Hand-over note after the visit to a builder of electron-beam instruments.

They need a non-evaporable getter pump on a DN100 CF flange, with its own activation heater. Their columns must hold vacuum for months without vibration. A turbo pump roughs the chamber and is then valved off. They would take 200 a year.

**Fit**
- Flange face to ISO 3669, DN100 CF: 152 mm outside, 16 bolts, copper gasket.
- Everything on the vacuum side must pass the gasket's 101.8 mm bore and reach no more than 90 mm in from the flange face.
- Any mounting position. One fitter holds it overhead while starting the bolts, so 2.5 kg at most.

**Performance**
- At least 500 l/s for hydrogen and 250 l/s for CO when fresh.
- Chamber pressure below 1e-10 mbar. Helium leak below 1e-10 mbar l/s.
- The getter must reach 500 °C for activation, with a type K reading of its temperature.
- Chamber bake at 400 °C with the cable off.

**Supply**
- Their controller stays. Its cable ends in an MS3106A18-4S plug: two sockets for power, two for the type K pair. It gives up to 40 V and 10 A, and they allow 300 W per pump.

**Service**
- Spent getter must be exchangeable at their bench without welding, and the flange reused.

**Cost**
- Works cost below €2,500.

Our shop turns, mills, grinds, cuts and forms sheet, stamps, welds, heat-treats, cleans for vacuum and leak-tests. Outside we can call on foundries, forges, ceramic and powder-metal firms, moulders, platers, spring makers and vacuum-component suppliers.

# The design

**What the brief fixes**

The load from air is small: 0.1 MPa over the 115.3 mm knife circle is about 1,040 N. Heat and cleanliness decide more. Everything inside sees a 400 °C bake, and the getter goes to 500 °C or above, so I use only metal, ceramic and silica braid on the vacuum side. The pump may hang in any position, so nothing may rely on gravity.

**Six small stacks, not one large one**

The getter is porous sintered discs with gaps between them. The model still has them in sintered stainless steel, which does not pump: the getter alloy must be named. One central stack of 90 mm discs would fill the port, but gas would have to travel 40 mm inward through each 1.2 mm gap to reach the spacer. With 28 mm discs it travels 9 mm.

I therefore put six stacks on a 31 mm radius, 16 discs in each. Discs are 1.3 mm thick and spacers 1.2 mm, so a stack is 16 × 2.5 = 40 mm high. The 96 discs hold about 70 cm³ of getter and show about 980 cm² of open face. A seventh stack would fit in the middle, but it would close the open centre through which gas reaches the inner sides.

**Heating within 40 V and 10 A**

Each stack has an alumina tube through its middle, with 0.6 mm tantalum wire threaded through six bores. Each wire is about 0.73 ohm hot. In parallel, six would draw 45 A at 5.5 V, which the controller cannot give. In series they make 4.4 ohm: 7.5 A at 33 V, or 248 W.

Five nickel straps join the heaters under the deck, and two bent nickel leads go to the plug. Wire tails are welded to the straps and leads, so no current between heaters depends on a screw clamp that loosens in a bake. The terminal screws hold the straps and keep the seat on the deck. Their heads sit in the alumina seat, and alumina bushes carry them through the deck.

Half-cylinder shields of 0.5 mm steel, about half open, stand outside the stacks. Three caps, 0.3 mm apart, close each stack's top. The deck stands on three 5 mm posts to limit conduction to the flange.

**Holding brittle discs without rattle**

A spring under each stack presses it against its caps: (8 − 5.2) mm × 1.6 N/mm = 4.5 N, against about 0.5 N of disc weight. An error of 0.06 mm on each of 32 thicknesses shifts the stack by 1.9 mm, and the force then lies between 1.4 and 7.5 N. That is still above the weight.

Two 3 mm rods key the discs and carry the caps. They are clamped to the deck steel on steel, so no ceramic lies in that joint. Their tops are riveted, because welding beside the getter could contaminate it. The outer rod's tip enters a notch in the top ring, which steadies the stack when the pump lies sideways.

**A cage from flat plate**

The cost limit decides this. A cage machined from 98 mm bar would start at nearly 5 kg to leave about 0.2 kg. Instead, the base ring, lower frame and top ring are laser-cut from 2 mm 316L with one outline, 90 mm across flats. Turned standoffs, posts and tie rods join them and the deck with countersunk screws. Holes are drilled and countersunk afterwards.

Growth needs room. The shields' top tabs have 0.3 mm, which a 63 mm shield fills when 270 K hotter than the tie rods. The real difference has to be worked out, and the pockets deepened if it comes near. The caps have 0.5 mm under the top ring.

**A light flange with a cone to spare its weld**

A 20 mm flange without a cone would add over 1 kg and break the mass limit. I use 10 mm of 316LN, with a cone 6 mm high on the air side to stiffen the middle, where the feedthrough is welded. The cone ends at 112 mm diameter, inside the bolt heads. My estimate for the weld under gasket load is 175 MPa, still to be confirmed by measurement. The 304 neck yields at about 205 MPa cold but 100 MPa at 400 °C, so unless the gasket load falls as much in the bake, the cone must be made higher.

The flange is turned, drilled and milled. The knife flank is ground last with the flange rotating, so that any marks run round the seal and not across it. Two radial grooves lead test helium to the gasket.

**One bought feedthrough, one plug**

A weld-in feedthrough with an 18-4P receptacle takes the customer's cable. It brings two 10 A nickel pins and a type K pair through one tested unit, with one edge weld to the flange. Separate power and sensor feedthroughs would need two welds and a second cable plug.

For exchange, the getter cartridge ends in an alumina plug with four nickel contacts. They slide on to the pins and are tightened by M2 screws, reached sideways through the 10.4 mm gap above the base ring. Three standoffs and four pins allow only one orientation.

**Processes at 200 a year**

- Discs, 19,200 a year, are pressed and sintered with their notches along the pressing axis. Spacers, equally many, are stamped.
- Seats, bushes and the plug are pressed alumina. They have no undercuts along the pressing axis and have play for firing scatter; the plug's side holes are drilled before firing. Heater tubes are extruded and ground to length.
- Caps and straps are laser-cut; leads, shields and the wire clip are cut and then formed.
- Screws, nuts, washers, springs, shims, heater wire and thermocouple are bought. Screws and nuts are silver-plated against galling, and the countersunk ones are vented.

**Order of assembly**

1. Weld the feedthrough into the flange and leak-test it. Screw on the base ring with its standoffs.
2. Fit posts, seats, terminals, straps and leads to the deck. Insert tubes, thread and weld the wires, weld the leads into the plug's contacts, and wash.
3. Fit rods, springs, shims, discs, spacers and caps, and rivet the rods.
4. Fit the thermocouple, clip its wires and weld them to their contacts.
5. Weld the shields to the lower frame and electropolish. Add the tie rods and the loaded deck.
6. Lower the cartridge on to pins and standoffs, screw it down, tighten the plug screws and fit the top ring.

**Check against the brief**

The ion pump asked for under pressure is not in the model that follows, and release waits for the buyer's answer on it.

- DN100 CF face: met; 152 mm outside, 16 holes on 130.3 mm, knife edge 115.3 mm.
- Passing the 101.8 mm bore: met; the widest place, over the shields, is 97.8 mm.
- Reach of 90 mm: met, 79 mm.
- Mass of 2.5 kg: met, 2.2 kg.
- Any position: met as built; stacks are sprung, clamped and guided. How well the springs keep their force over many activations is to be tested.
- No vibration: met; the pump has no moving parts.
- 500 l/s hydrogen and 250 l/s CO: to be tested once the getter alloy is named. I estimate 725 and 325.
- Pressure over months: missed. The getter takes up no argon: at the permitted helium leak, air brings in 1e-10 × 0.0093 × √(4/40) = 3e-13 mbar l/s of it, which in 30 days makes about 8e-9 mbar in a 100 l chamber, 80 times the limit. A small ion pump on the column must take it, at a cost beyond this pump's. Its argon speed has still to be worked out, at least 3e-13 / 1e-10 = 0.003 l/s for this pump's leak and more for the column's own, and so has a place where its magnet leaves the beam alone. Question to the buyer: is there one, or a port for one?
- Pressure when fresh, and leak rate: to be tested, above all because the flange's rim is only half as thick as a standard one.
- Getter at 500 °C: to be tested. Full power should give about 570 °C.
- Type K reading: met; the tip lies between the two top discs of one stack.
- Bake at 400 °C: to be tested. The feedthrough is rated for 450 °C, but its weld's hot strength is open.
- Controller: met when hot, 33 V of 40, 7.5 A of 10 and 248 W of 300. Cold tantalum has about a fifth of that resistance, so the voltage must start below 9 V and be raised in steps; the buyer must say whether the controller can.
- Exchange without welding: met. Slacken four plug screws, then remove the top ring and three frame screws.
- €2,500: not costed; the parts must be priced before release. Flat plates, shared screws and the single feedthrough serve it.

Weak spots still open: one broken wire stops all six heaters; would a spare cartridge do for the buyer? One thermocouple speaks for six stacks, and its nickel contacts may add about 2 °C of error. Full power can overshoot 500 °C, so regulation and cut-out rest with the controller; whether it has both is to be asked. The power pins are still clamped by screws, which a bake may loosen: the contacts need a spring grip. Noble gases are not pumped, which I accept only with the help named under pressure.

design.py (build123d, millimetres) builds the pieces and their assembly, and ends with product, the parts list, where each made piece names the folder of its shop programs. Its other words: bodies: what moves as one, the first standing still; joins: how the copies of a body hold; order: each copy with the way it comes from, and how far; stands: false if it is held, hung or bolted down; mounted: what a wall, door or bench holds; in_place: wound, tied or threaded where it sits; yearly: how many are made in a year; spec: the ratings, loads, sizes and flows of such a product; harnesses: wires and cables with their ends, holds and runs, cut to length.

FILE: design.py
"""Non-evaporable getter pump: six heated stacks of getter discs on a DN100 CF flange."""
from math import atan2, cos, degrees, dist, radians, sin, tan

from build123d import *


# Flange. Its face mates with DN100 CF (ISO 3669) and takes a CF100 copper gasket.
FLANGE_D, FLANGE_T, FLANGE_CHAMFER = 152, 10, 0.8  # half as thick as a standard blank
BOLTS, BOLT_CIRCLE, BOLT_HOLE, BOLT_SINK = 16, 130.3, 8.4, 9.8
RECESS_D, RECESS_DEPTH = 120.6, 1.2
KNIFE_D, KNIFE_DEPTH, KNIFE_SLOPE, KNIFE_BACK = 115.3, 0.65, 20, 70
SMALL_HOLES, SMALL_CIRCLE, SMALL_HOLE = 4, 136, 6.8
LEAK_ANGLE, LEAK_W, LEAK_DEPTH = 225, 1.5, 1.5
LEAK_GROOVES = 2  # the second lies opposite
HUB_D, HUB_FOOT_D, HUB_H = 40, 112, 6  # cone on the air side: keeps the bolts from straining the port's weld
WELL_D = 53
WELL_DEPTH, LIP_D, PORT_D, PORT_CHAMFER = 2, 21, 19.1, 0.4  # port for the feedthrough; its lip is as thick as the weld neck
BASE_DRILL_DEPTH, BASE_TAP_DEPTH, BASE_MOUTH = 7.5, 6.5, 3.8  # full thread to 5, for a screw that enters 4.3

# Screws: thread -> pitch, clearance hole, head, countersink, cross recess (ISO 7046)
SCREWS = {2: (0.4, 2.4, 3.8, 4.6, 1.9), 2.5: (0.45, 2.9, 4.7, 5.6, 2.8), 3: (0.5, 3.4, 5.5, 6.4, 3.1)}
BASE_M, POST_M, ROD_M, SCREW_L = 3, 2.5, 2, 6
VENT = 0.6  # bore of the vented screws
NUT_AF, NUT_H, WASHER_D, WASHER_BORE, WASHER_T = 4, 1.6, 5, 2.2, 0.3  # M2 nuts and washers
HEAD_H, TERMINAL_L, POCKET_AF, POCKET_DEPTH = 1.4, 12, 4.15, 1  # M2 terminal screws, kept from turning by the seat
SOCKET_SCREW_L, SOCKET_HEADS = 5, {2: (3.8, 1.5), 2.5: (4.5, 2)}  # of plug, sensor and clip: thread -> head, key (ISO 4762)

# Cage. The corners of its hexagons lie on the stacks' radii, and it is turned on the flange.
TURN, STACKS, STACK_R = -15, 6, 31
HEX_AF, HEX_CORNER, PLATE_T = 90, 20, 2  # 97.7 over the corners, flush with the shields
BASE_BORE, BASE_SCREW_R, BASE_SCREW_SPREAD = 78, 43.5, 25
VALLEY_R, TIE_ANGLE, STANDOFF_ANGLE = 42, 30, 90
STANDOFF_AF, STANDOFF_H, FOOT_D, FOOT_H = 4.5, 10.4, 5.5, 2.2
FRAME_BORE = 64
TIE_D, TIE_L = 3, 63.8
TAP_DEPTH, TIE_DRILL_DEPTH = 6, 7  # full thread to 4.6, for screws that enter 4.3
RING_W, NOTCH_W, NOTCH_DEPTH = 5.5, 3, 1
SHEET_T, SHIELD_R, SHIELD_H, SHIELD_ARC = 0.5, 17.9, 63, 177
SLOT_L, SLOT_W, SLOT_SLANT = 9.7, 4.6, 45
SLOT_ROWS, SLOT_PITCH, SLOT_TOP, SLOT_COLUMNS, SLOT_STEP = 8, 8.25, 6, 7, 30
TAB_L, TAB_PLAY, TAB_POCKET = 1.8, 0.2, 1.3  # round-ended tabs locate each shield at both ends; the pockets leave 0.3 for growth
FOOT_TAB_W, FOOT_TAB_ANGLE, TOP_TAB_W, TOP_TAB_ANGLE = 1.3, 75, 2.3, 60

# Stack. Its x points away from the pump's axis.
POST_D, POST_H, POST_R = 5, 13, 38
DECK_BORE, DECK_LEAD_HOLE, DECK_ROD_HOLE = 24, 7, 2.2
SEAT_R, SEAT_GAP, SEAT_T = 16.8, 0.6, 2
BOSS_D, BOSS_H, SOCKET_D, SOCKET_DEPTH, SEAT_BORE, SEAT_ROD_HOLE = 9.5, 2.2, 6.3, 1.2, 4.8, 3.5  # with play for the scatter of firing
# A spring round the boss presses the stack against its caps with 4.5 N, nine times its weight, at 265 MPa; it is 2 from solid.
SPRING_D, SPRING_WIRE, SPRING_COILS, SPRING_FREE, SPRING_H = 11.5, 0.8, 2, 8, 5.2
SPRING_POCKET_D = 12.2  # the spring stands in the seat, as deep as the terminal screws' heads
SHIM_D, SHIM_BORE, SHIM_T = 13, 7, 0.3  # spreads the spring's force over the first disc
DISCS, DISC_D, DISC_T, SPACER_T = 16, 28, 1.3, 1.2
DISC_NOTCH, GAS_NOTCHES = 3.4, 4
DISC_BORE, SPACER_D = 6.2, 10
ROD_D, ROD_OFFSET, ROD_L, SPIGOT_D = 3, 14, 46.5, 2
STUD_L, STUD_THREAD, GUIDE_H = 4.5, 3.3, 1
RIVET_D, RIVET_H = 2.6, 0.2  # the spigots are riveted over the caps, so that nothing is welded beside the getter
CAPS, CAP_T, CAP_R, CAP_GAP, CAP_HOLE = 3, 0.4, 17.1, 0.2, 5.3  # 0.5 under the top ring, for growth
CAP_ROD_HOLE = 2.2

# Heater and its circuit: six tantalum wires in series, 33 V, 7.5 A
WIRE_D, BORES, BORE_R, LOOP_RISE = 0.6, 6, 1.5, 0.5
TUBE_D, TUBE_L, TUBE_BORE, WIRE_BEND, TAIL_Y = 6, 43.1, 0.8, 1, 6.4  # the tube has 0.4 of end play
TERMINAL_Y, BUSH_D, BUSH_L, BUSH_NECK_D, BUSH_NECK_L, BUSH_HOLE = 9.5, 6, 3.7, 4, 2.3, 4.4  # the neck is longer than the deck is thick
LINK_W, LINK_T, LINK_EAR, LEAD_W, LEAD_BEND = 5, 1, 3, 1.4, 1.5  # the heater wires are welded to the ears
SENSOR_D, SENSOR_R, SENSOR_ANGLE = 1.5, 15.5, -81
SENSOR_TIP_D, SENSOR_BEND, SENSOR_REACH = 1, 2, 8.5  # the tip lies between the two top discs, 7 in from their rim
SENSOR_TAIL, SENSOR_NOTCH, LUG_D, LUG_T, LUG_R, LUG_ANGLE = 3.5, 2.4, 4.5, 0.5, 13.5, -50  # a lug is screwed under the deck

# Sensor wiring: a type K pair in alumina beads and silica braid runs from the sheath's end seal through a P-clip under the deck to the plug.
SEAL_D, BEAD_D, SENSOR_WIRE_D = 2.5, 1, 0.4  # seal and wires stay within the deck's rim, and so slide past the shield
CLIP_BORE, CLIP_T, CLIP_W, CLIP_REACH, CLIP_TAIL, CLIP_CORNER = 2.4, 0.4, 6, 4.5, 4, 1  # its screw draws the loop shut on the sleeve of 2.5
CLIP_R, CLIP_ANGLE = 22.6, -30  # its standoff hangs midway between two rod nuts and two terminals, clear of their socket
SLACK_R = 6  # each wire's bow lets the plug find its pins
SLEEVE_L, PLUS_L, MINUS_L = 17.5, 22, 30  # free lengths: seal to clip, and clip to each contact

# Plug of the cartridge: it slides on to the feedthrough's pins, and is screwed tight through the gap over the base ring.
PLUG_D, PLUG_H, PLUG_HOLE, PLUG_SCREW_HOLE = 21, 6, 6.3, 2.6
CONTACT_D, CONTACT_L, CONTACT_BORE, CONTACT_MOUTH, LEAD_DIP = 6, 10, 1.8, 3.8, 3  # 2.1 of thread, for a screw tightened to 0.1 N m

# Weld-in feedthrough. Its air side is a MIL-DTL-5015 receptacle 18-4P and takes the controller's plug MS3106A18-4S.
# Its seals (thin Kovar sleeve and pin caps, brazed to the alumina) are its maker's and are left out
SHELL_D = 28.575  # threaded 1 1/8-18 UNEF for the plug's coupling nut
SHELL_H, SHELL_BORE, SHELL_DEPTH, SHELL_CHAMFER, KEY_W, KEY_H = 22, 24, 18, 0.7, 3, 1  # the key leads the pins by 8
NECK_D, NECK_BORE, INSULATOR_T = 19.05, 17.3, 5  # 304 stainless, so that the flange's weld joins like to like
PIN_D, PIN_R, PIN_L, PIN_SETBACK, PIN_CHAMFER = 1.6, 5.6, 38.5, 8, 0.4  # size 16 contacts
POWER_ANGLES, SIGNAL_ANGLES = (45, 135), (315, 225)  # pins D and A: heater; C: chromel, plus; B: alumel, minus

# Heights over the mouth of the connector
Z_FACE = SHELL_H + HUB_H + FLANGE_T
Z_FLOOR = Z_FACE - RECESS_DEPTH
Z_STANDOFF = Z_FLOOR + PLATE_T
Z_FRAME = Z_STANDOFF + STANDOFF_H
Z_SHIELD = Z_FRAME + PLATE_T
Z_RING = Z_SHIELD + TIE_L
Z_DECK = Z_SHIELD + POST_H
Z_SEAT = Z_DECK + PLATE_T
Z_POCKET = Z_SEAT + SEAT_T - POCKET_DEPTH
Z_SHIM = Z_POCKET + SPRING_H
Z_DISC = Z_SHIM + SHIM_T
Z_TUBE = Z_SEAT + SEAT_T + BOSS_H - SOCKET_DEPTH
Z_CAP = Z_SEAT + ROD_L
Z_BUSH = Z_SEAT - BUSH_NECK_L - BUSH_L
Z_LINK = Z_BUSH - LINK_T
Z_PLUG = Z_STANDOFF + (STANDOFF_H - PLUG_H) / 2
Z_CLIP = Z_DECK - STANDOFF_H
Z_SLEEVE = Z_CLIP - CLIP_T + CLIP_BORE / 2
Z_SENSOR_TIP = Z_CAP - DISC_T - 2 * SPACER_T + SENSOR_TIP_D / 2

UP = (Align.CENTER, Align.CENTER, Align.MIN)
DOWN = (Align.CENTER, Align.CENTER, Align.MAX)


def polar(r, angle):
    return r * cos(radians(angle)), r * sin(radians(angle))


def circle_of(r, count, start=0):
    return [polar(r, start + 360 / count * k) for k in range(count)]


def on_stack(k, x, y):
    """A point of stack k, in the cage's coordinates."""
    p = Vector(STACK_R + x, y).rotate(Axis.Z, 360 / STACKS * k)
    return p.X, p.Y


def base_screw_places(turn=0):
    return [p for side in (-1, 1) for p in circle_of(BASE_SCREW_R, 3, turn + TIE_ANGLE + side * BASE_SCREW_SPREAD)]


def tab_places(angle):
    """Where the shields' tabs meet a plate."""
    return [on_stack(k, *polar(SHIELD_R - SHEET_T / 2, side * angle)) for k in range(STACKS) for side in (1, -1)]


TIES = circle_of(VALLEY_R, 3, TIE_ANGLE)
STANDOFFS = circle_of(VALLEY_R, 3, STANDOFF_ANGLE)
POSTS = circle_of(POST_R, 3)
ROD_PLACES = [(ROD_OFFSET, 0), (-ROD_OFFSET, 0)]
TERMINALS = [(0, TERMINAL_Y), (0, -TERMINAL_Y)]
SENSOR = on_stack(0, *polar(SENSOR_R, SENSOR_ANGLE))
LUG = polar(LUG_R, LUG_ANGLE)
CLIP = polar(CLIP_R, CLIP_ANGLE)
M2_HOLE = SCREWS[ROD_M][1]
CAP_PACK = CAPS * CAP_T + (CAPS - 1) * WASHER_T
PIN_ANGLES = POWER_ANGLES + SIGNAL_ANGLES
CONTACT_R = PIN_R + (CONTACT_BORE - PIN_D) / 2  # each screw draws its contact against the pin
LEAD_DROP = Z_LINK - (Z_PLUG + CONTACT_L - LEAD_DIP)
LINKS = [(on_stack(k, *TERMINALS[0]), on_stack(k + 1, *TERMINALS[1])) for k in range(STACKS) if k != 1]
LEADS = [(on_stack(k + 1, *TERMINALS[k]), polar(CONTACT_R, angle)) for k, angle in enumerate(POWER_ANGLES)]


def seal_profile():
    """Radius and height of the CF recess: wall, knife edge, floor."""
    wall, tip = RECESS_D / 2, KNIFE_D / 2
    return [(wall, 0), (wall, -KNIFE_DEPTH - (wall - tip) * tan(radians(KNIFE_SLOPE))), (tip, -KNIFE_DEPTH),
            (tip - (RECESS_DEPTH - KNIFE_DEPTH) / tan(radians(KNIFE_BACK)), -RECESS_DEPTH)]


def hexagon(inset=0):
    with BuildSketch() as outline:
        RegularPolygon(HEX_AF / 2 - inset, STACKS, major_radius=False)
        fillet(outline.vertices(), HEX_CORNER - inset)
    return outline.sketch


def lobe(radius, gap):
    """A circle with two flats that face the neighbouring stacks."""
    with BuildSketch() as outline:
        Circle(radius)
        for side in (-1, 1):
            with PolarLocations((STACK_R - gap) / 2, 1, side * (90 + 180 / STACKS)):
                Rectangle(radius, 2 * radius, align=(Align.MIN, Align.CENTER), mode=Mode.SUBTRACT)
    return outline.sketch


def sensor_notch():
    with BuildSketch() as notch:
        with PolarLocations(SENSOR_R + SENSOR_NOTCH, 1, SENSOR_ANGLE):
            SlotCenterToCenter(2 * SENSOR_NOTCH, SENSOR_NOTCH)
    return notch.sketch


def countersunk(thread, places, z, from_below=False):
    """Countersunk screw holes in the piece that is being built."""
    _, hole, _, sink, _ = SCREWS[thread]
    with Locations([Location((x, y, z), (180 * from_below, 0, 0)) for x, y in places]):
        CounterSinkHole(hole / 2, sink / 2, PLATE_T, 90)


def make_flange():
    with BuildPart() as flange:
        Cylinder(FLANGE_D / 2, FLANGE_T, align=DOWN)
        chamfer(flange.edges().filter_by(GeomType.CIRCLE), FLANGE_CHAMFER)
        with Locations((0, 0, -FLANGE_T)):
            Cone(HUB_D / 2, HUB_FOOT_D / 2, HUB_H, align=DOWN)
        with BuildSketch(Plane.XZ):
            Polygon((0, 0), *seal_profile(), (0, -RECESS_DEPTH), align=None)
        revolve(axis=Axis.Z, mode=Mode.SUBTRACT)
        with BuildSketch(Plane.XY.offset(-RECESS_DEPTH)):
            Circle(WELL_D / 2)
            Circle(LIP_D / 2, mode=Mode.SUBTRACT)
        extrude(amount=-WELL_DEPTH, mode=Mode.SUBTRACT)
        with Locations(Location((0, 0, -FLANGE_T - HUB_H), (180, 0, 0))):
            CounterSinkHole(PORT_D / 2, PORT_D / 2 + PORT_CHAMFER, counter_sink_angle=90)
        with PolarLocations(BOLT_CIRCLE / 2, BOLTS, 180 / BOLTS):
            CounterSinkHole(BOLT_HOLE / 2, BOLT_SINK / 2, counter_sink_angle=90)
        with PolarLocations(SMALL_CIRCLE / 2, SMALL_HOLES):
            Hole(SMALL_HOLE / 2)
        with BuildSketch():  # the grooves lead test helium to the gasket
            with PolarLocations((RECESS_D + FLANGE_D) / 4, LEAK_GROOVES, LEAK_ANGLE):
                SlotCenterToCenter((FLANGE_D - RECESS_D) / 2, LEAK_W)
        extrude(amount=-LEAK_DEPTH, mode=Mode.SUBTRACT)
        with Locations([(x, y, -RECESS_DEPTH) for x, y in base_screw_places(TURN)]):
            CounterSinkHole(BASE_M / 2, BASE_MOUTH / 2, BASE_TAP_DEPTH, 90)
            Hole((BASE_M - SCREWS[BASE_M][0]) / 2, BASE_DRILL_DEPTH)
    return flange.part


def make_shell():
    """Keys and earths the controller's plug; the rim of its neck is welded to the flange's lip from the vacuum side."""
    with BuildPart() as shell:
        Cylinder(SHELL_D / 2, SHELL_H, align=UP)
        chamfer(shell.edges().filter_by(GeomType.CIRCLE).sort_by(Axis.Z)[0], SHELL_CHAMFER)
        Cylinder(NECK_D / 2, Z_FLOOR, align=UP)
        with Locations(Rot(180, 0, 0)):
            CounterBoreHole(NECK_BORE / 2, SHELL_BORE / 2, SHELL_DEPTH)
        with Locations((0, SHELL_BORE / 2)):
            Box(KEY_W, 2 * KEY_H, SHELL_DEPTH, align=UP)
    return shell.part


def make_insulator():
    with BuildPart() as insulator:
        Cylinder(NECK_BORE / 2, INSULATOR_T, align=UP)
        with Locations([polar(PIN_R, angle) for angle in PIN_ANGLES]):
            Hole(PIN_D / 2)
    return insulator.part


def make_pin():
    with BuildPart() as pin:
        Cylinder(PIN_D / 2, PIN_L, align=UP)
        chamfer(pin.edges().filter_by(GeomType.CIRCLE), PIN_CHAMFER)
    return pin.part


def make_plug():
    """Alumina body for the four contacts; it hangs on their screws."""
    with BuildPart() as plug:
        Cylinder(PLUG_D / 2, PLUG_H, align=UP)
        with PolarLocations(CONTACT_R, len(PIN_ANGLES), PIN_ANGLES[0]):
            Hole(PLUG_HOLE / 2)
            with Locations(Location((0, 0, PLUG_H / 2), (0, 90, 0))):
                Cylinder(PLUG_SCREW_HOLE / 2, PLUG_D / 2, align=UP, mode=Mode.SUBTRACT)
    return plug.part


def make_contact():
    """A pin enters the funnel below and is held by a screw; the lead or sensor wire is welded on above."""
    with BuildPart() as contact:
        Cylinder(CONTACT_D / 2, CONTACT_L, align=UP)
        with Locations(Rot(180, 0, 0)):
            CounterSinkHole(CONTACT_BORE / 2, CONTACT_MOUTH / 2, counter_sink_angle=90)
        with Locations(Location((0, 0, PLUG_H / 2), (0, 90, 0))):
            Cylinder(ROD_M / 2, CONTACT_D, align=UP, mode=Mode.SUBTRACT)
    return contact.part


def make_base_ring():
    with BuildPart() as base:
        with BuildSketch():
            add(hexagon())
            Circle(BASE_BORE / 2, mode=Mode.SUBTRACT)
        extrude(amount=PLATE_T)
        countersunk(BASE_M, base_screw_places(), PLATE_T)
        countersunk(POST_M, STANDOFFS, 0, from_below=True)
    return base.part


def tapped_ends(thread, length, drill_depth):
    """A tapped hole in each end of the rod that is being built."""
    with Locations(Location((0, 0, length)), Location((0, 0, 0), (180, 0, 0))):
        Hole(thread / 2, TAP_DEPTH)
        Hole((thread - SCREWS[thread][0]) / 2, drill_depth)


def make_standoff():
    with BuildPart() as standoff:
        with BuildSketch():
            RegularPolygon(STANDOFF_AF / 2, 6, major_radius=False)
        extrude(amount=STANDOFF_H)
        Cylinder(FOOT_D / 2, FOOT_H, align=UP)
        tapped_ends(POST_M, STANDOFF_H, STANDOFF_H)
    return standoff.part


def make_lower_frame():
    with BuildPart() as frame:
        with BuildSketch():
            add(hexagon())
            Circle(FRAME_BORE / 2, mode=Mode.SUBTRACT)
        extrude(amount=PLATE_T)
        countersunk(POST_M, STANDOFFS, PLATE_T)
        countersunk(POST_M, POSTS, 0, from_below=True)
        countersunk(ROD_M, TIES, 0, from_below=True)
        with Locations(tab_places(FOOT_TAB_ANGLE)):
            Hole((FOOT_TAB_W + TAB_PLAY) / 2)
    return frame.part


def make_tie_rod():
    with BuildPart() as rod:
        Cylinder(TIE_D / 2, TIE_L, align=UP)
        tapped_ends(ROD_M, TIE_L, TIE_DRILL_DEPTH)
    return rod.part


def make_top_ring():
    with BuildPart() as ring:
        with BuildSketch():
            add(hexagon())
            add(hexagon(RING_W), mode=Mode.SUBTRACT)
        extrude(amount=PLATE_T)
        countersunk(ROD_M, TIES, PLATE_T)
        with BuildSketch():  # each notch guides the tip of a stack's outer rod
            with PolarLocations(STACK_R + ROD_OFFSET - NOTCH_W / 2, STACKS):
                SlotCenterToCenter(NOTCH_W, NOTCH_W)
        extrude(amount=NOTCH_DEPTH, mode=Mode.SUBTRACT)
        with Locations(tab_places(TOP_TAB_ANGLE)):
            Cylinder((TOP_TAB_W + TAB_PLAY) / 2, TAB_POCKET, align=UP, mode=Mode.SUBTRACT)
    return ring.part


SLOT_HEIGHTS = [SHIELD_H - SLOT_TOP - SLOT_PITCH * row for row in range(SLOT_ROWS)]
SLOT_ANGLES = [SLOT_STEP * (column - SLOT_COLUMNS // 2) for column in range(SLOT_COLUMNS)]
TABS = [(side * angle, z, width) for angle, z, width in ((FOOT_TAB_ANGLE, 0, FOOT_TAB_W), (TOP_TAB_ANGLE, SHIELD_H, TOP_TAB_W)) for side in (1, -1)]


def shield_edges():
    """The room between the shield's lower and upper edge, with its tabs."""
    with BuildPart() as room:
        Box(3 * SHIELD_R, 3 * SHIELD_R, SHIELD_H, align=UP)
        for angle, z, width in TABS:
            with BuildSketch(Plane.YZ.rotated((0, 0, angle)).offset(SHIELD_R)):
                with Locations((0, z)):
                    SlotOverall(2 * TAB_L, width, rotation=90)
            extrude(amount=2 * SHEET_T, both=True)
    return room.part


def make_shield():
    """Half a slotted cylinder: lets gas in and keeps heat in."""
    with BuildPart() as shield:
        with BuildSketch(Plane.XZ.rotated((0, 0, -SHIELD_ARC / 2))):
            with Locations((SHIELD_R, -2 * TAB_L)):
                Rectangle(SHEET_T, SHIELD_H + 4 * TAB_L, align=(Align.MAX, Align.MIN))
        revolve(axis=Axis.Z, revolution_arc=SHIELD_ARC)
        add(shield_edges(), mode=Mode.INTERSECT)
        for angle in SLOT_ANGLES:
            with BuildSketch(Plane.YZ.rotated((0, 0, angle))):
                with Locations([(0, z) for z in SLOT_HEIGHTS]):
                    SlotOverall(SLOT_L, SLOT_W, rotation=SLOT_SLANT)
            extrude(amount=SHIELD_R + 1, mode=Mode.SUBTRACT)
    return shield.part


def make_post():
    with BuildPart() as post:
        Cylinder(POST_D / 2, POST_H, align=UP)
        tapped_ends(POST_M, POST_H, POST_H)
    return post.part


def deck_outline():
    with BuildSketch() as deck:
        Circle(STACK_R)
        with PolarLocations(STACK_R, STACKS):
            Circle(SEAT_R)
        fillet([v for v in deck.vertices() if Vector(v).length < STACK_R + SEAT_R / 2], PLATE_T / 2)
        Circle(DECK_BORE / 2, mode=Mode.SUBTRACT)
        with Locations((STACK_R, 0)):
            add(sensor_notch(), mode=Mode.SUBTRACT)
        with PolarLocations(STACK_R, STACKS):
            Circle(DECK_LEAD_HOLE / 2, mode=Mode.SUBTRACT)
            with Locations(TERMINALS):
                Circle(BUSH_HOLE / 2, mode=Mode.SUBTRACT)
            with Locations(ROD_PLACES):
                Circle(DECK_ROD_HOLE / 2, mode=Mode.SUBTRACT)
    return deck.sketch


def make_deck():
    """Carries the six stacks, with the heater links and the sensor's wires under it."""
    with BuildPart() as deck:
        extrude(deck_outline(), PLATE_T)
        countersunk(POST_M, [*POSTS, CLIP], PLATE_T)
        with Locations(on_stack(0, *LUG)):
            Hole(ROD_M / 2)
    return deck.part


def make_seat():
    """Alumina foot of a stack: holds the heater tube and insulates the terminals."""
    with BuildPart() as seat:
        with BuildSketch():
            add(lobe(SEAT_R, SEAT_GAP))
            add(sensor_notch(), mode=Mode.SUBTRACT)
            with Locations(TERMINALS):
                Circle(M2_HOLE / 2, mode=Mode.SUBTRACT)
            with Locations(*ROD_PLACES, LUG):
                Circle(SEAT_ROD_HOLE / 2, mode=Mode.SUBTRACT)
        extrude(amount=SEAT_T)
        with BuildSketch(Plane.XY.offset(SEAT_T)):
            Circle(SPRING_POCKET_D / 2)
            with Locations(TERMINALS):
                RegularPolygon(POCKET_AF / 2, 6, major_radius=False)
        extrude(amount=-POCKET_DEPTH, mode=Mode.SUBTRACT)
        Cylinder(BOSS_D / 2, SEAT_T + BOSS_H, align=UP)
        with Locations((0, 0, SEAT_T + BOSS_H)):
            CounterBoreHole(SEAT_BORE / 2, SOCKET_D / 2, SOCKET_DEPTH)
    return seat.part


def disc_outline():
    with BuildSketch() as disc:
        Circle(DISC_D / 2)
        with Locations(ROD_PLACES + circle_of(DISC_D / 2, GAS_NOTCHES, 180 / GAS_NOTCHES)):
            Circle(DISC_NOTCH / 2, mode=Mode.SUBTRACT)
        Circle(DISC_BORE / 2, mode=Mode.SUBTRACT)
    return disc.sketch


def make_getter_disc():
    with BuildPart() as disc:
        extrude(disc_outline(), DISC_T)
    return disc.part


def bored(outside, bore, height):
    with BuildPart() as ring:
        Cylinder(outside / 2, height, align=UP)
        Hole(bore / 2)
    return ring.part


def make_spacer():
    return bored(SPACER_D, DISC_BORE, SPACER_T)


def make_bush():
    """Its neck backs the seat under the terminal screw's head, so the alumina is only squeezed; its shoulder keeps the seat on the deck."""
    with BuildPart() as bush:
        Cylinder(BUSH_D / 2, BUSH_L, align=UP)
        Cylinder(BUSH_NECK_D / 2, BUSH_L + BUSH_NECK_L, align=UP)
        Hole(M2_HOLE / 2)
    return bush.part


def stack_rod(tip_d, tip_h):
    """Passes through the seat and is clamped to the deck, steel on steel, by its M2 stud; spigot for the caps above."""
    with BuildPart() as rod:
        Cylinder(ROD_D / 2, ROD_L, align=UP)
        Cylinder(SPIGOT_D / 2, ROD_L + CAP_PACK, align=UP)
        Cylinder(ROD_M / 2, STUD_L, align=DOWN)
        with Locations((0, 0, ROD_L + CAP_PACK)):
            Cylinder(tip_d / 2, tip_h, align=UP)
    return rod.part


def make_inner_rod():
    return stack_rod(RIVET_D, RIVET_H)


def make_outer_rod():
    return stack_rod(RIVET_D, GUIDE_H)


def make_cap():
    """Three of these, a washer apart, turn the heat back into the stack."""
    with BuildPart() as cap:
        with BuildSketch():
            add(lobe(CAP_R, CAP_GAP))
            Circle(CAP_HOLE / 2, mode=Mode.SUBTRACT)
            with Locations(ROD_PLACES):
                Circle(CAP_ROD_HOLE / 2, mode=Mode.SUBTRACT)
        extrude(amount=CAP_T)
    return cap.part


BORE_PLACES = circle_of(BORE_R, BORES, 180 / BORES)


def make_heater_tube():
    with BuildPart() as tube:
        Cylinder(TUBE_D / 2, TUBE_L, align=UP)
        with Locations(BORE_PLACES):
            Hole(TUBE_BORE / 2)
    return tube.part


def make_heater_wire():
    """0.73 ohm hot. Threaded up and down through the six bores; each tail is bent under a strap and welded to it."""
    tail = Z_LINK - WIRE_D / 2 - Z_TUBE
    top, bottom, loop = TUBE_L + LOOP_RISE, -LOOP_RISE, dist(*BORE_PLACES[:2]) / 2
    with BuildPart() as wire:
        with BuildLine() as path:
            for k, (x, y) in enumerate(BORE_PLACES):
                if k in (0, BORES - 1):
                    side = 1 if y > 0 else -1
                    FilletPolyline((x, y, top), (x, y, tail), (x, side * TAIL_Y, tail), radius=WIRE_BEND)
                else:
                    Line((x, y, top), (x, y, bottom))
                if k < BORES - 1:
                    z, way = (bottom, -1) if k % 2 else (top, 1)
                    u, v = BORE_PLACES[k + 1]
                    ThreePointArc((x, y, z), ((x + u) / 2, (y + v) / 2, z + way * loop), (u, v, z))
        with BuildSketch(Plane(path.wire() @ 0, z_dir=path.wire() % 0)):
            Circle(WIRE_D / 2)
        sweep(path=path.wire())
    return wire.part


def make_link():
    length = dist(*LINKS[0])
    with BuildPart() as link:
        with BuildSketch():
            with Locations((length / 2, 0)):
                SlotCenterToCenter(length + 2 * LINK_EAR, LINK_W)
            with Locations((0, 0), (length, 0)):
                Circle(M2_HOLE / 2, mode=Mode.SUBTRACT)
        extrude(amount=LINK_T)
    return link.part


def lead_outline(length):
    with BuildSketch() as lead:
        SlotCenterToCenter(2 * LINK_EAR, LINK_W, rotation=90)
        Rectangle(length, LEAD_W, align=(Align.MIN, Align.CENTER))
        fillet([v for v in lead.vertices() if abs(v.Y) < LEAD_W and v.X < length], LINK_T)
        Circle(M2_HOLE / 2, mode=Mode.SUBTRACT)
    return lead.sketch


LEAD_RUN = dist(*LEADS[0]) - LINK_T / 2 - LEAD_BEND


def make_lead():
    """A soft, narrow arm of about 4 N/mm: the plug finds its pins and follows the cage's growth without straining them."""
    with BuildPart() as lead:
        extrude(lead_outline(LEAD_RUN), LINK_T)
        revolve(lead.faces().sort_by(Axis.X)[-1], Axis((LEAD_RUN, 0, -LEAD_BEND), (0, 1, 0)), 90)
        extrude(lead.faces().filter_by(Plane.XY).sort_by(Axis.Z)[0], LEAD_DROP - LEAD_BEND, dir=(0, 0, -1))
    return lead.part


def make_thermocouple():
    """It stands in the deck's notch; its tip is bent toward -x, into the stack, and its wires leave the seal under the lug."""
    top, eye = Z_SENSOR_TIP - Z_DECK, Vector(polar(LUG_R, LUG_ANGLE - SENSOR_ANGLE)) - Vector(SENSOR_R, 0)
    with BuildPart() as sensor:
        with BuildLine(Plane.XZ) as path:
            FilletPolyline((0, 0), (0, top), (-SENSOR_REACH, top), radius=SENSOR_BEND)
        with BuildSketch():
            Circle(SENSOR_TIP_D / 2)
        sweep(path=path.wire())
        Cylinder(SENSOR_D / 2, top - 1.5 * SENSOR_BEND, align=UP)
        Cylinder(SEAL_D / 2, SENSOR_TAIL, align=DOWN)
        with BuildSketch():
            SlotCenterPoint(eye / 2, eye, SENSOR_D + LUG_T)
            with Locations(eye):
                Circle(LUG_D / 2)
                Circle(M2_HOLE / 2, mode=Mode.SUBTRACT)
        extrude(amount=-LUG_T)
    return sensor.part


def make_wire_clip():
    """P-clip: holds the sensor's wires off the live link and the frame's edge, and keeps their weight off the welds."""
    loop = CLIP_BORE / 2 + CLIP_T
    with BuildPart() as clip:
        with BuildSketch(Plane.YZ):
            with BuildLine():
                Line((CLIP_TAIL, -2 * CLIP_T), (-CLIP_REACH, -2 * CLIP_T))
                eye = CenterArc((-CLIP_REACH, loop - 2 * CLIP_T), loop, -90, -270)
                FilletPolyline(eye @ 1, (loop - CLIP_REACH, 0), (CLIP_TAIL, 0), radius=CLIP_T)
                Line((CLIP_TAIL, 0), (CLIP_TAIL, -2 * CLIP_T))
            make_face()
            with BuildLine():
                bore = CenterArc(eye.arc_center, CLIP_BORE / 2, -90, -270)
                drop = Line(bore @ 1, (CLIP_BORE / 2 - CLIP_REACH, CLIP_T))
                throat = JernArc(drop @ 1, drop % 1, 2 * CLIP_T, 90)
                Line(throat @ 1, bore @ 0)
            make_face(mode=Mode.SUBTRACT)
        extrude(amount=CLIP_W / 2, both=True)
        fillet(clip.edges().filter_by(Axis.Z).group_by(Axis.Y)[-1], CLIP_CORNER)
        Hole(SCREWS[POST_M][1] / 2)
    return clip.part


def head_sunk(thread):
    """How far a countersunk head lies under the face."""
    return (SCREWS[thread][3] - SCREWS[thread][2]) / 2 - thread / 15


def cross_recess(size, z):
    with BuildPart() as cross:
        with BuildSketch(Plane.XZ, Plane.YZ):
            Polygon((-size / 2, z), (-size / 8, z - size / 2), (size / 8, z - size / 2), (size / 2, z), align=None)
        extrude(amount=size / 10, both=True)
    return cross.part


def flat_screw(thread):
    """ISO 7046, vented; its origin is in the face of the plate."""
    _, _, head, sink, cross = SCREWS[thread]
    top = -head_sunk(thread)
    with BuildPart() as screw:
        with BuildSketch(Plane.XZ):
            Polygon((VENT / 2, top), (VENT / 2, top - SCREW_L), (thread / 2, top - SCREW_L), (thread / 2, (thread - sink) / 2),
                    (head / 2, (head - sink) / 2), (head / 2, top), align=None)
        revolve(axis=Axis.Z)
        add(cross_recess(cross, top), mode=Mode.SUBTRACT)
    return screw.part


def make_terminal_screw():
    with BuildPart() as screw:
        with BuildSketch():
            RegularPolygon(NUT_AF / 2, 6, major_radius=False)
        extrude(amount=HEAD_H)
        Cylinder(ROD_M / 2, TERMINAL_L, align=DOWN)
    return screw.part


def make_socket_screw(thread=ROD_M):
    head, key = SOCKET_HEADS[thread]
    with BuildPart() as screw:
        Cylinder(head / 2, thread, align=UP)
        Cylinder(thread / 2, SOCKET_SCREW_L, align=DOWN)
        with BuildSketch(Plane.XY.offset(thread)):
            RegularPolygon(key / 2, 6, major_radius=False)
        extrude(amount=-thread / 2, mode=Mode.SUBTRACT)
    return screw.part


def make_nut():
    with BuildPart() as nut:
        with BuildSketch():
            RegularPolygon(NUT_AF / 2, 6, major_radius=False)
        extrude(amount=NUT_H)
        Hole(ROD_M / 2)
    return nut.part


def cage(x, y, z, turn=0, over=False):
    """A place in the cage's coordinates."""
    return Rot(0, 0, TURN) * Pos(x, y, z) * Rot(180 * over, 0, turn)


def stacks(*heights, at=((0, 0),)):
    """The same places in each of the six stacks."""
    return [cage(*on_stack(k, x, y), z, 360 / STACKS * k) for k in range(STACKS) for z in heights for x, y in at]


def round_pins(r, z, angles=PIN_ANGLES):
    return [cage(*polar(r, angle), z, angle) for angle in angles]


def spanning(a, b):
    return cage(*a, Z_LINK, degrees(atan2(b[1] - a[1], b[0] - a[0])))

if __name__ == "__main__":
    pin, contact, socket_screw = make_pin(), make_contact(), make_socket_screw()
    standoff, tie_rod, post = make_standoff(), make_tie_rod(), make_post()
    shield, seat, disc, spacer, cap = make_shield(), make_seat(), make_getter_disc(), make_spacer(), make_cap()
    inner_rod, outer_rod, tube, wire = make_inner_rod(), make_outer_rod(), make_heater_tube(), make_heater_wire()
    bush, link, lead, terminal_screw, nut = make_bush(), make_link(), make_lead(), make_terminal_screw(), make_nut()
    base_screw, post_screw, tie_screw = flat_screw(BASE_M), flat_screw(POST_M), flat_screw(ROD_M)
    washer, shim = bored(WASHER_D, WASHER_BORE, WASHER_T), bored(SHIM_D, SHIM_BORE, SHIM_T)
    spring = bored(SPRING_D, SPRING_D - 2 * SPRING_WIRE, SPRING_H)
    disc_heights = [Z_DISC + n * (DISC_T + SPACER_T) for n in range(DISCS)]
    cap_heights = [Z_CAP + n * (CAP_T + WASHER_T) for n in range(CAPS)]
    assembly = Compound(children=[
        Pos(0, 0, Z_FACE) * make_flange(),  # Flange-1
        cage(0, 0, 0) * make_shell(),  # Connector shell-1
        cage(0, 0, SHELL_DEPTH) * make_insulator(),  # Insulator-1
        *[place * pin for place in round_pins(PIN_R, PIN_SETBACK, POWER_ANGLES)],  # Power pin
        *[place * pin for place in round_pins(PIN_R, PIN_SETBACK, SIGNAL_ANGLES)],  # Signal pin
        cage(0, 0, Z_FLOOR) * make_base_ring(),  # Base ring-1
        *[cage(*p, Z_STANDOFF) * base_screw for p in base_screw_places()],  # Base screw
        *[cage(*p, Z_STANDOFF) * standoff for p in STANDOFFS],  # Standoff
        *[cage(*p, Z_FLOOR, over=True) * post_screw for p in STANDOFFS],  # Post screw
        cage(0, 0, Z_FRAME) * make_lower_frame(),  # Lower frame-1
        *[cage(*p, Z_SHIELD) * post_screw for p in STANDOFFS],  # Post screw
        *[place * shield for place in stacks(Z_SHIELD)],  # Shield
        *[cage(*p, Z_SHIELD) * tie_rod for p in TIES],  # Tie rod
        *[cage(*p, Z_FRAME, over=True) * tie_screw for p in TIES],  # Tie screw
        cage(0, 0, Z_RING) * make_top_ring(),  # Top ring-1
        *[cage(*p, Z_RING + PLATE_T, 45) * tie_screw for p in TIES],  # Tie screw
        *[cage(*p, Z_SHIELD) * post for p in POSTS],  # Post
        *[cage(*p, Z_FRAME, over=True) * post_screw for p in POSTS],  # Post screw
        cage(0, 0, Z_DECK) * make_deck(),  # Deck-1
        *[cage(*p, Z_SEAT) * post_screw for p in POSTS],  # Post screw
        *[place * seat for place in stacks(Z_SEAT)],  # Seat
        *[place * tube for place in stacks(Z_TUBE)],  # Heater tube
        *[place * wire for place in stacks(Z_TUBE)],  # Heater wire
        *[place * terminal_screw for place in stacks(Z_POCKET, at=TERMINALS)],  # Terminal screw
        *[place * bush for place in stacks(Z_BUSH, at=TERMINALS)],  # Bush
        *[spanning(*ends) * link for ends in LINKS],  # Link
        *[spanning(*ends) * lead for ends in LEADS],  # Lead
        *[place * nut for place in stacks(Z_LINK - NUT_H, at=TERMINALS)],  # Terminal nut
        *[place * nut for place in stacks(Z_LINK - 2 * NUT_H, at=TERMINALS)],  # Lock nut
        cage(0, 0, Z_PLUG) * make_plug(),  # Plug-1
        *[place * contact for place in round_pins(CONTACT_R, Z_PLUG)],  # Contact
        *[place * Rot(0, 90, 0) * socket_screw for place in round_pins(PIN_R + PIN_D / 2 + SOCKET_SCREW_L, Z_PLUG + PLUG_H / 2)],  # Plug screw
        *[place * spring for place in stacks(Z_POCKET)],  # Stack spring
        *[place * shim for place in stacks(Z_SHIM)],  # Shim
        *[place * disc for place in stacks(*disc_heights)],  # Getter disc
        *[place * spacer for place in stacks(*[z + DISC_T for z in disc_heights])],  # Spacer
        *[place * outer_rod for place in stacks(Z_SEAT, at=ROD_PLACES[:1])],  # Outer rod
        *[place * inner_rod for place in stacks(Z_SEAT, at=ROD_PLACES[1:])],  # Inner rod
        *[place * cap for place in stacks(*cap_heights)],  # Cap
        *[place * washer for place in stacks(*[z + CAP_T for z in cap_heights[:-1]], at=ROD_PLACES)],  # Cap washer
        *[place * nut for place in stacks(Z_DECK - NUT_H, at=ROD_PLACES)],  # Rod nut
        cage(*SENSOR, Z_DECK, SENSOR_ANGLE) * make_thermocouple(),  # Thermocouple-1
        cage(*on_stack(0, *LUG), Z_DECK - LUG_T, over=True) * socket_screw,  # Sensor screw-1
        cage(*CLIP, Z_DECK, over=True) * standoff,  # Standoff-4
        cage(*CLIP, Z_SEAT) * post_screw,  # Post screw-13
        cage(*CLIP, Z_CLIP) * make_wire_clip(),  # Wire clip-1
        cage(*CLIP, Z_CLIP - 2 * CLIP_T, over=True) * make_socket_screw(POST_M),  # Clip screw-1
    ])


def copies(name, last, first=1):
    return [f"{name}-{n}" for n in range(first, last + 1)]


def put(names, way):
    """A step of assembly: from above (1) or from below (-1)."""
    return {"put": names, "from": [0, 0, way], "travel": 90}


def outward(angle):
    return [*polar(1, TURN + angle), 0]


def thread(d, z0, z1):
    return {"male": True, "d": d, "pitch": SCREWS[d][0], "from": [0, 0, z0], "to": [0, 0, z1]}


def made(name, material, finish=None, **more):
    """No made piece is plated or painted: it looks like its material."""
    return {name: {"folder": name.lower().replace(" ", "_"), "material": material, "finish": finish or material, **more}}


def vented_screw(d):
    return {"bought": f"vented countersunk screw, cross recess, ISO 7046 M{d} x {SCREW_L}, A4, silver-plated", **SILVERED,
            "threads": [thread(d, (d - SCREWS[d][3]) / 2, -head_sunk(d) - SCREW_L)]}


def cap_pack(k):
    """The caps of stack k, with two washers under each but the first."""
    steps = [put([f"Cap-{k * CAPS + 1}"], 1)]
    for n in range(1, CAPS):
        last = 2 * (k * (CAPS - 1) + n)
        steps += [put(copies("Cap washer", last, last - 1), 1), put([f"Cap-{k * CAPS + n + 1}"], 1)]
    return steps


def point(x, y, z):
    return list(cage(x, y, z).position)


def sensor_harness():
    """The thermocouple's own wires pass under the middle of Link-5 and through the clip; each then bows round to its contact."""
    x, y = CLIP[0], CLIP[1] - CLIP_REACH
    ends = {"tc": {"on": "Thermocouple-1", "by": "lead", "at": point(*SENSOR, Z_DECK - SENSOR_TAIL), "out": [0, 0, -1], "row": outward(-90), "pitch": BEAD_D}}
    holds = {"clip": {"by": "Wire clip-1", "at": point(x, y, Z_SLEEVE), "along": outward(180), "after": "Clip screw-1"}}
    runs = [["tc", SLEEVE_L, "clip"]]
    # Spot-welded with tweezers from the side, while the core is on the bench. The alumel wire is the longer one, and a magnet draws it.
    for end, contact, angle, length in zip(("plus", "minus"), copies("Contact", 4, 3), SIGNAL_ANGLES, (PLUS_L, MINUS_L)):
        u, v = polar(CONTACT_R, angle)
        ends[end] = {"on": contact, "by": "weld", "at": point(u, v - CONTACT_D / 2, Z_PLUG + CONTACT_L + SENSOR_WIRE_D / 2),
                     "out": outward(-90), "after": "Clip screw-1"}
        runs.append(["clip", length, point(u + SLACK_R, y, Z_SLEEVE), end])
    return {"name": "Sensor", "after": "Sensor screw-1", "ends": ends, "holds": holds,
            "runs": [{"via": via, "cover": "white braid"} for via in runs],  # silica, fired free of its sizing
            "wires": [["TC+", "tc.1", "plus.1", "AWG26 chromel in white alumina beads", 0.001],
                      ["TC-", "tc.2", "minus.1", "AWG26 alumel in white alumina beads", 0.001]]}


STEEL, ALUMINA = "stainless steel 316L", "ceramic Al2O3"
NICKEL = "nickel alloy 200"  # ordered as its low-carbon grade, Nickel 201, which stays ductile over 315 C
GETTER = "sintered stainless steel"
A4 = {"material": "stainless steel 316", "finish": "stainless steel"}
SILVERED = {**A4, "finish": "silver plating"}  # on every screw and nut, so that no thread galls or seizes in a bake
FEEDTHROUGH = {"bought": "weld-in UHV feedthrough, MIL-DTL-5015 18-4P, two nickel pins 10 A and a type K pair, 304 neck 19.05, 450 C"}
FEEDTHROUGH_PARTS = ["Connector shell-1", "Insulator-1", *copies("Power pin", 2), *copies("Signal pin", 2)]
# Each heater and the straps at its two ends; the current runs from Lead-2 through stacks 3, 4, 5, 6, 1 and 2 to Lead-1.
HEATER_ENDS = [("Link-5", "Link-1"), ("Link-1", "Lead-1"), ("Lead-2", "Link-2"), ("Link-2", "Link-3"), ("Link-3", "Link-4"), ("Link-4", "Link-5")]

product = {
    "name": "NEG getter pump on a DN100 CF flange",
    "yearly": 200,
    "pieces": {
        **made("Flange", "stainless steel 316LN"),
        "Connector shell": {**FEEDTHROUGH, "material": "stainless steel 304"},
        "Insulator": {**FEEDTHROUGH, "material": ALUMINA, "finish": "white ceramic"},
        "Power pin": {**FEEDTHROUGH, "material": "nickel"},
        "Signal pin": {**FEEDTHROUGH, "material": "nickel alloys chromel and alumel", "finish": "nickel"},
        **made("Plug", ALUMINA, "white ceramic"), **made("Contact", NICKEL),
        **made("Base ring", STEEL), **made("Standoff", STEEL), **made("Lower frame", STEEL), **made("Shield", STEEL),
        **made("Tie rod", STEEL), **made("Top ring", STEEL), **made("Post", STEEL), **made("Deck", STEEL),
        **made("Seat", ALUMINA, "white ceramic"), **made("Heater tube", ALUMINA, "white ceramic"), **made("Bush", ALUMINA, "white ceramic"),
        **made("Link", NICKEL), **made("Lead", NICKEL), **made("Getter disc", GETTER, "grey sintered metal"), **made("Spacer", STEEL),
        **made("Outer rod", STEEL, set=True), **made("Inner rod", STEEL, set=True), **made("Cap", STEEL), **made("Wire clip", STEEL),
        "Heater wire": {"bought": "tantalum heating wire 0.6, 5.5 V 42 W", "material": "tantalum"},  # formed in place
        "Thermocouple": {"bought": "type K thermocouple, mineral-insulated, sheath 1.5 with tip reduced to 1, M2 ring lug, "
                                   "insulated junction, ceramic end seal, AWG26 wires in alumina beads", **A4},
        "Base screw": vented_screw(BASE_M), "Post screw": vented_screw(POST_M), "Tie screw": vented_screw(ROD_M),
        "Terminal screw": {"bought": f"ISO4017 M2x{TERMINAL_L}", **SILVERED},
        **{name: {"bought": f"ISO4762 M2x{SOCKET_SCREW_L}", **SILVERED} for name in ("Plug screw", "Sensor screw")},
        "Clip screw": {"bought": f"ISO4762 M{POST_M}x{SOCKET_SCREW_L}", **SILVERED},
        **{name: {"bought": "ISO4032 M2", **SILVERED} for name in ("Terminal nut", "Lock nut", "Rod nut")},
        "Cap washer": {"bought": "ISO7089 M2", **A4},
        "Shim": {"bought": f"shim ring DIN 988 {SHIM_BORE} x {SHIM_D} x {SHIM_T}, A4", **A4},
        "Stack spring": {"bought": f"compression spring, wire {SPRING_WIRE}, outside {SPRING_D}, free length {SPRING_FREE}, {SPRING_COILS} active coils, "
                                   "ends ground, 1.6 N/mm, alloy 718 aged", "material": "nickel alloy 718"},
    },
    "bodies": {"pump": ["Flange-1"]},
    "joins": [
        ["Connector shell-1", "Flange-1", "weld"],  # TIG edge weld, vacuum-tight
        *[["Insulator-1", name, "braze"] for name in FEEDTHROUGH_PARTS if name != "Insulator-1"],  # as the feedthrough is bought
        # Laser spots under argon, from below: no heater current passes through a terminal's clamp.
        *[[f"Heater wire-{k}", strap, "weld"] for k, straps in enumerate(HEATER_ENDS, 1) for strap in straps],
        *[[f"Lead-{k}", f"Contact-{k}", "weld"] for k in (1, 2)],  # laser
        *[[name, "Lower frame-1", "weld"] for name in copies("Shield", STACKS)],  # a laser spot at each foot, with a top ring as the jig
        # Orbital riveting, while a pad holds the stack down on its spring
        *[[f"{rod} rod-{k}", f"Cap-{CAPS * k}", "stake"] for k in range(1, STACKS + 1) for rod in ("Outer", "Inner")],
    ],
    "harnesses": [sensor_harness()],  # the heater circuit has no loose wire: its links and leads are pieces
    "order": [
        {"put": ["Flange-1"]}, put(FEEDTHROUGH_PARTS, -1),  # with its key toward a standoff: the cartridge's plug then meets the pins one way only
        {"group": "base", "steps": [{"put": ["Base ring-1"]}, put(copies("Standoff", 3), 1), put(copies("Post screw", 3), -1)]},
        put(["@base"], 1), put(copies("Base screw", 6), 1),
        {"group": "plug", "steps": [
            {"put": ["Plug-1"]}, put(copies("Contact", len(PIN_ANGLES)), 1),
            *[{"put": [f"Plug screw-{k}"], "from": outward(angle), "travel": 20} for k, angle in enumerate(PIN_ANGLES, 1)]]},  # left a turn loose
        {"group": "core", "steps": [
            {"put": ["Deck-1"]}, put([*copies("Post", 3), "Standoff-4"], -1), put(copies("Post screw", 13, 10), 1),
            put(copies("Seat", STACKS), 1), put(copies("Terminal screw", 2 * STACKS), 1), put(copies("Bush", 2 * STACKS), -1),
            put(copies("Link", len(LINKS)) + copies("Lead", 2), -1), put(copies("Terminal nut", 2 * STACKS), -1), put(copies("Lock nut", 2 * STACKS), -1),
            put(copies("Heater tube", STACKS), 1), {"put": copies("Heater wire", STACKS), "in_place": "threaded"}, put(["@plug"], -1),  # then washed
            put(copies("Outer rod", STACKS) + copies("Inner rod", STACKS), 1), put(copies("Rod nut", 2 * STACKS), -1),
            put(copies("Stack spring", STACKS), 1), put(copies("Shim", STACKS), 1),  # the rods now guide each disc as it goes on
            *[put(copies(name, STACKS * DISCS)[n::DISCS], 1) for n in range(DISCS) for name in ("Getter disc", "Spacer")],
            *[step for k in range(STACKS) for step in cap_pack(k)],
            {"put": ["Thermocouple-1"], "from": outward(SENSOR_ANGLE), "travel": 50}, put(["Sensor screw-1"], -1),
            put(["Wire clip-1"], -1), put(["Clip screw-1"], -1)]},
        {"group": "cartridge", "steps": [
            {"put": ["Lower frame-1"]}, *[put([name], 1) for name in copies("Shield", STACKS)],
            put(copies("Tie rod", 3), 1), put(copies("Tie screw", 3), -1), put(["@core"], 1), put(copies("Post screw", 9, 7), -1)]},
        put(["@cartridge"], 1), put(copies("Post screw", 6, 4), 1),  # then the four plug screws are tightened
        put(["Top ring-1"], 1), put(copies("Tie screw", 6, 4), 1),
    ],
    "stands": False,
    "mounted": ["Flange-1"],
    "spec": {"mates": [["Flange-1", "CF100 flange", [0, 0, Z_FACE], [0, 0, 1]],
                       ["Connector shell-1", "MIL-DTL-5015 18-4P receptacle", [0, 0, 0], [0, 0, -1]]],
             "vacuum": ["Flange-1", "Connector shell-1", "Insulator-1"], "mbar": 1e-11, "bake_c": 450, "range_c": [20, 570],
             "meets": ["H2", "H2O", "CO", "N2"], "volts": 33, "watts": 250,
             "grams": 2200,
             # Wires and tubes at full power, which brings the getter to about 570 C. Switch, fuse, regulator and cut-out are in the outside controller.
             "hot": {name: heat for piece, heat in (("Heater wire", 1400), ("Heater tube", 1000)) for name in copies(piece, STACKS)},
             "flows": [{"of": "hydrogen", "bar": 0, "bore": 1,  # there is no outlet: gas comes through the slots and stays in the discs
                        "in": list(cage(STACK_R + SHIELD_R + 1, 0, Z_SHIELD + SLOT_HEIGHTS[2]).position),
                        "out": list(cage(STACK_R, DISC_D / 3, Z_DISC + DISC_T + SPACER_T / 2).position)}],
             "size": [FLANGE_D, FLANGE_D, Z_RING + PLATE_T]},
}
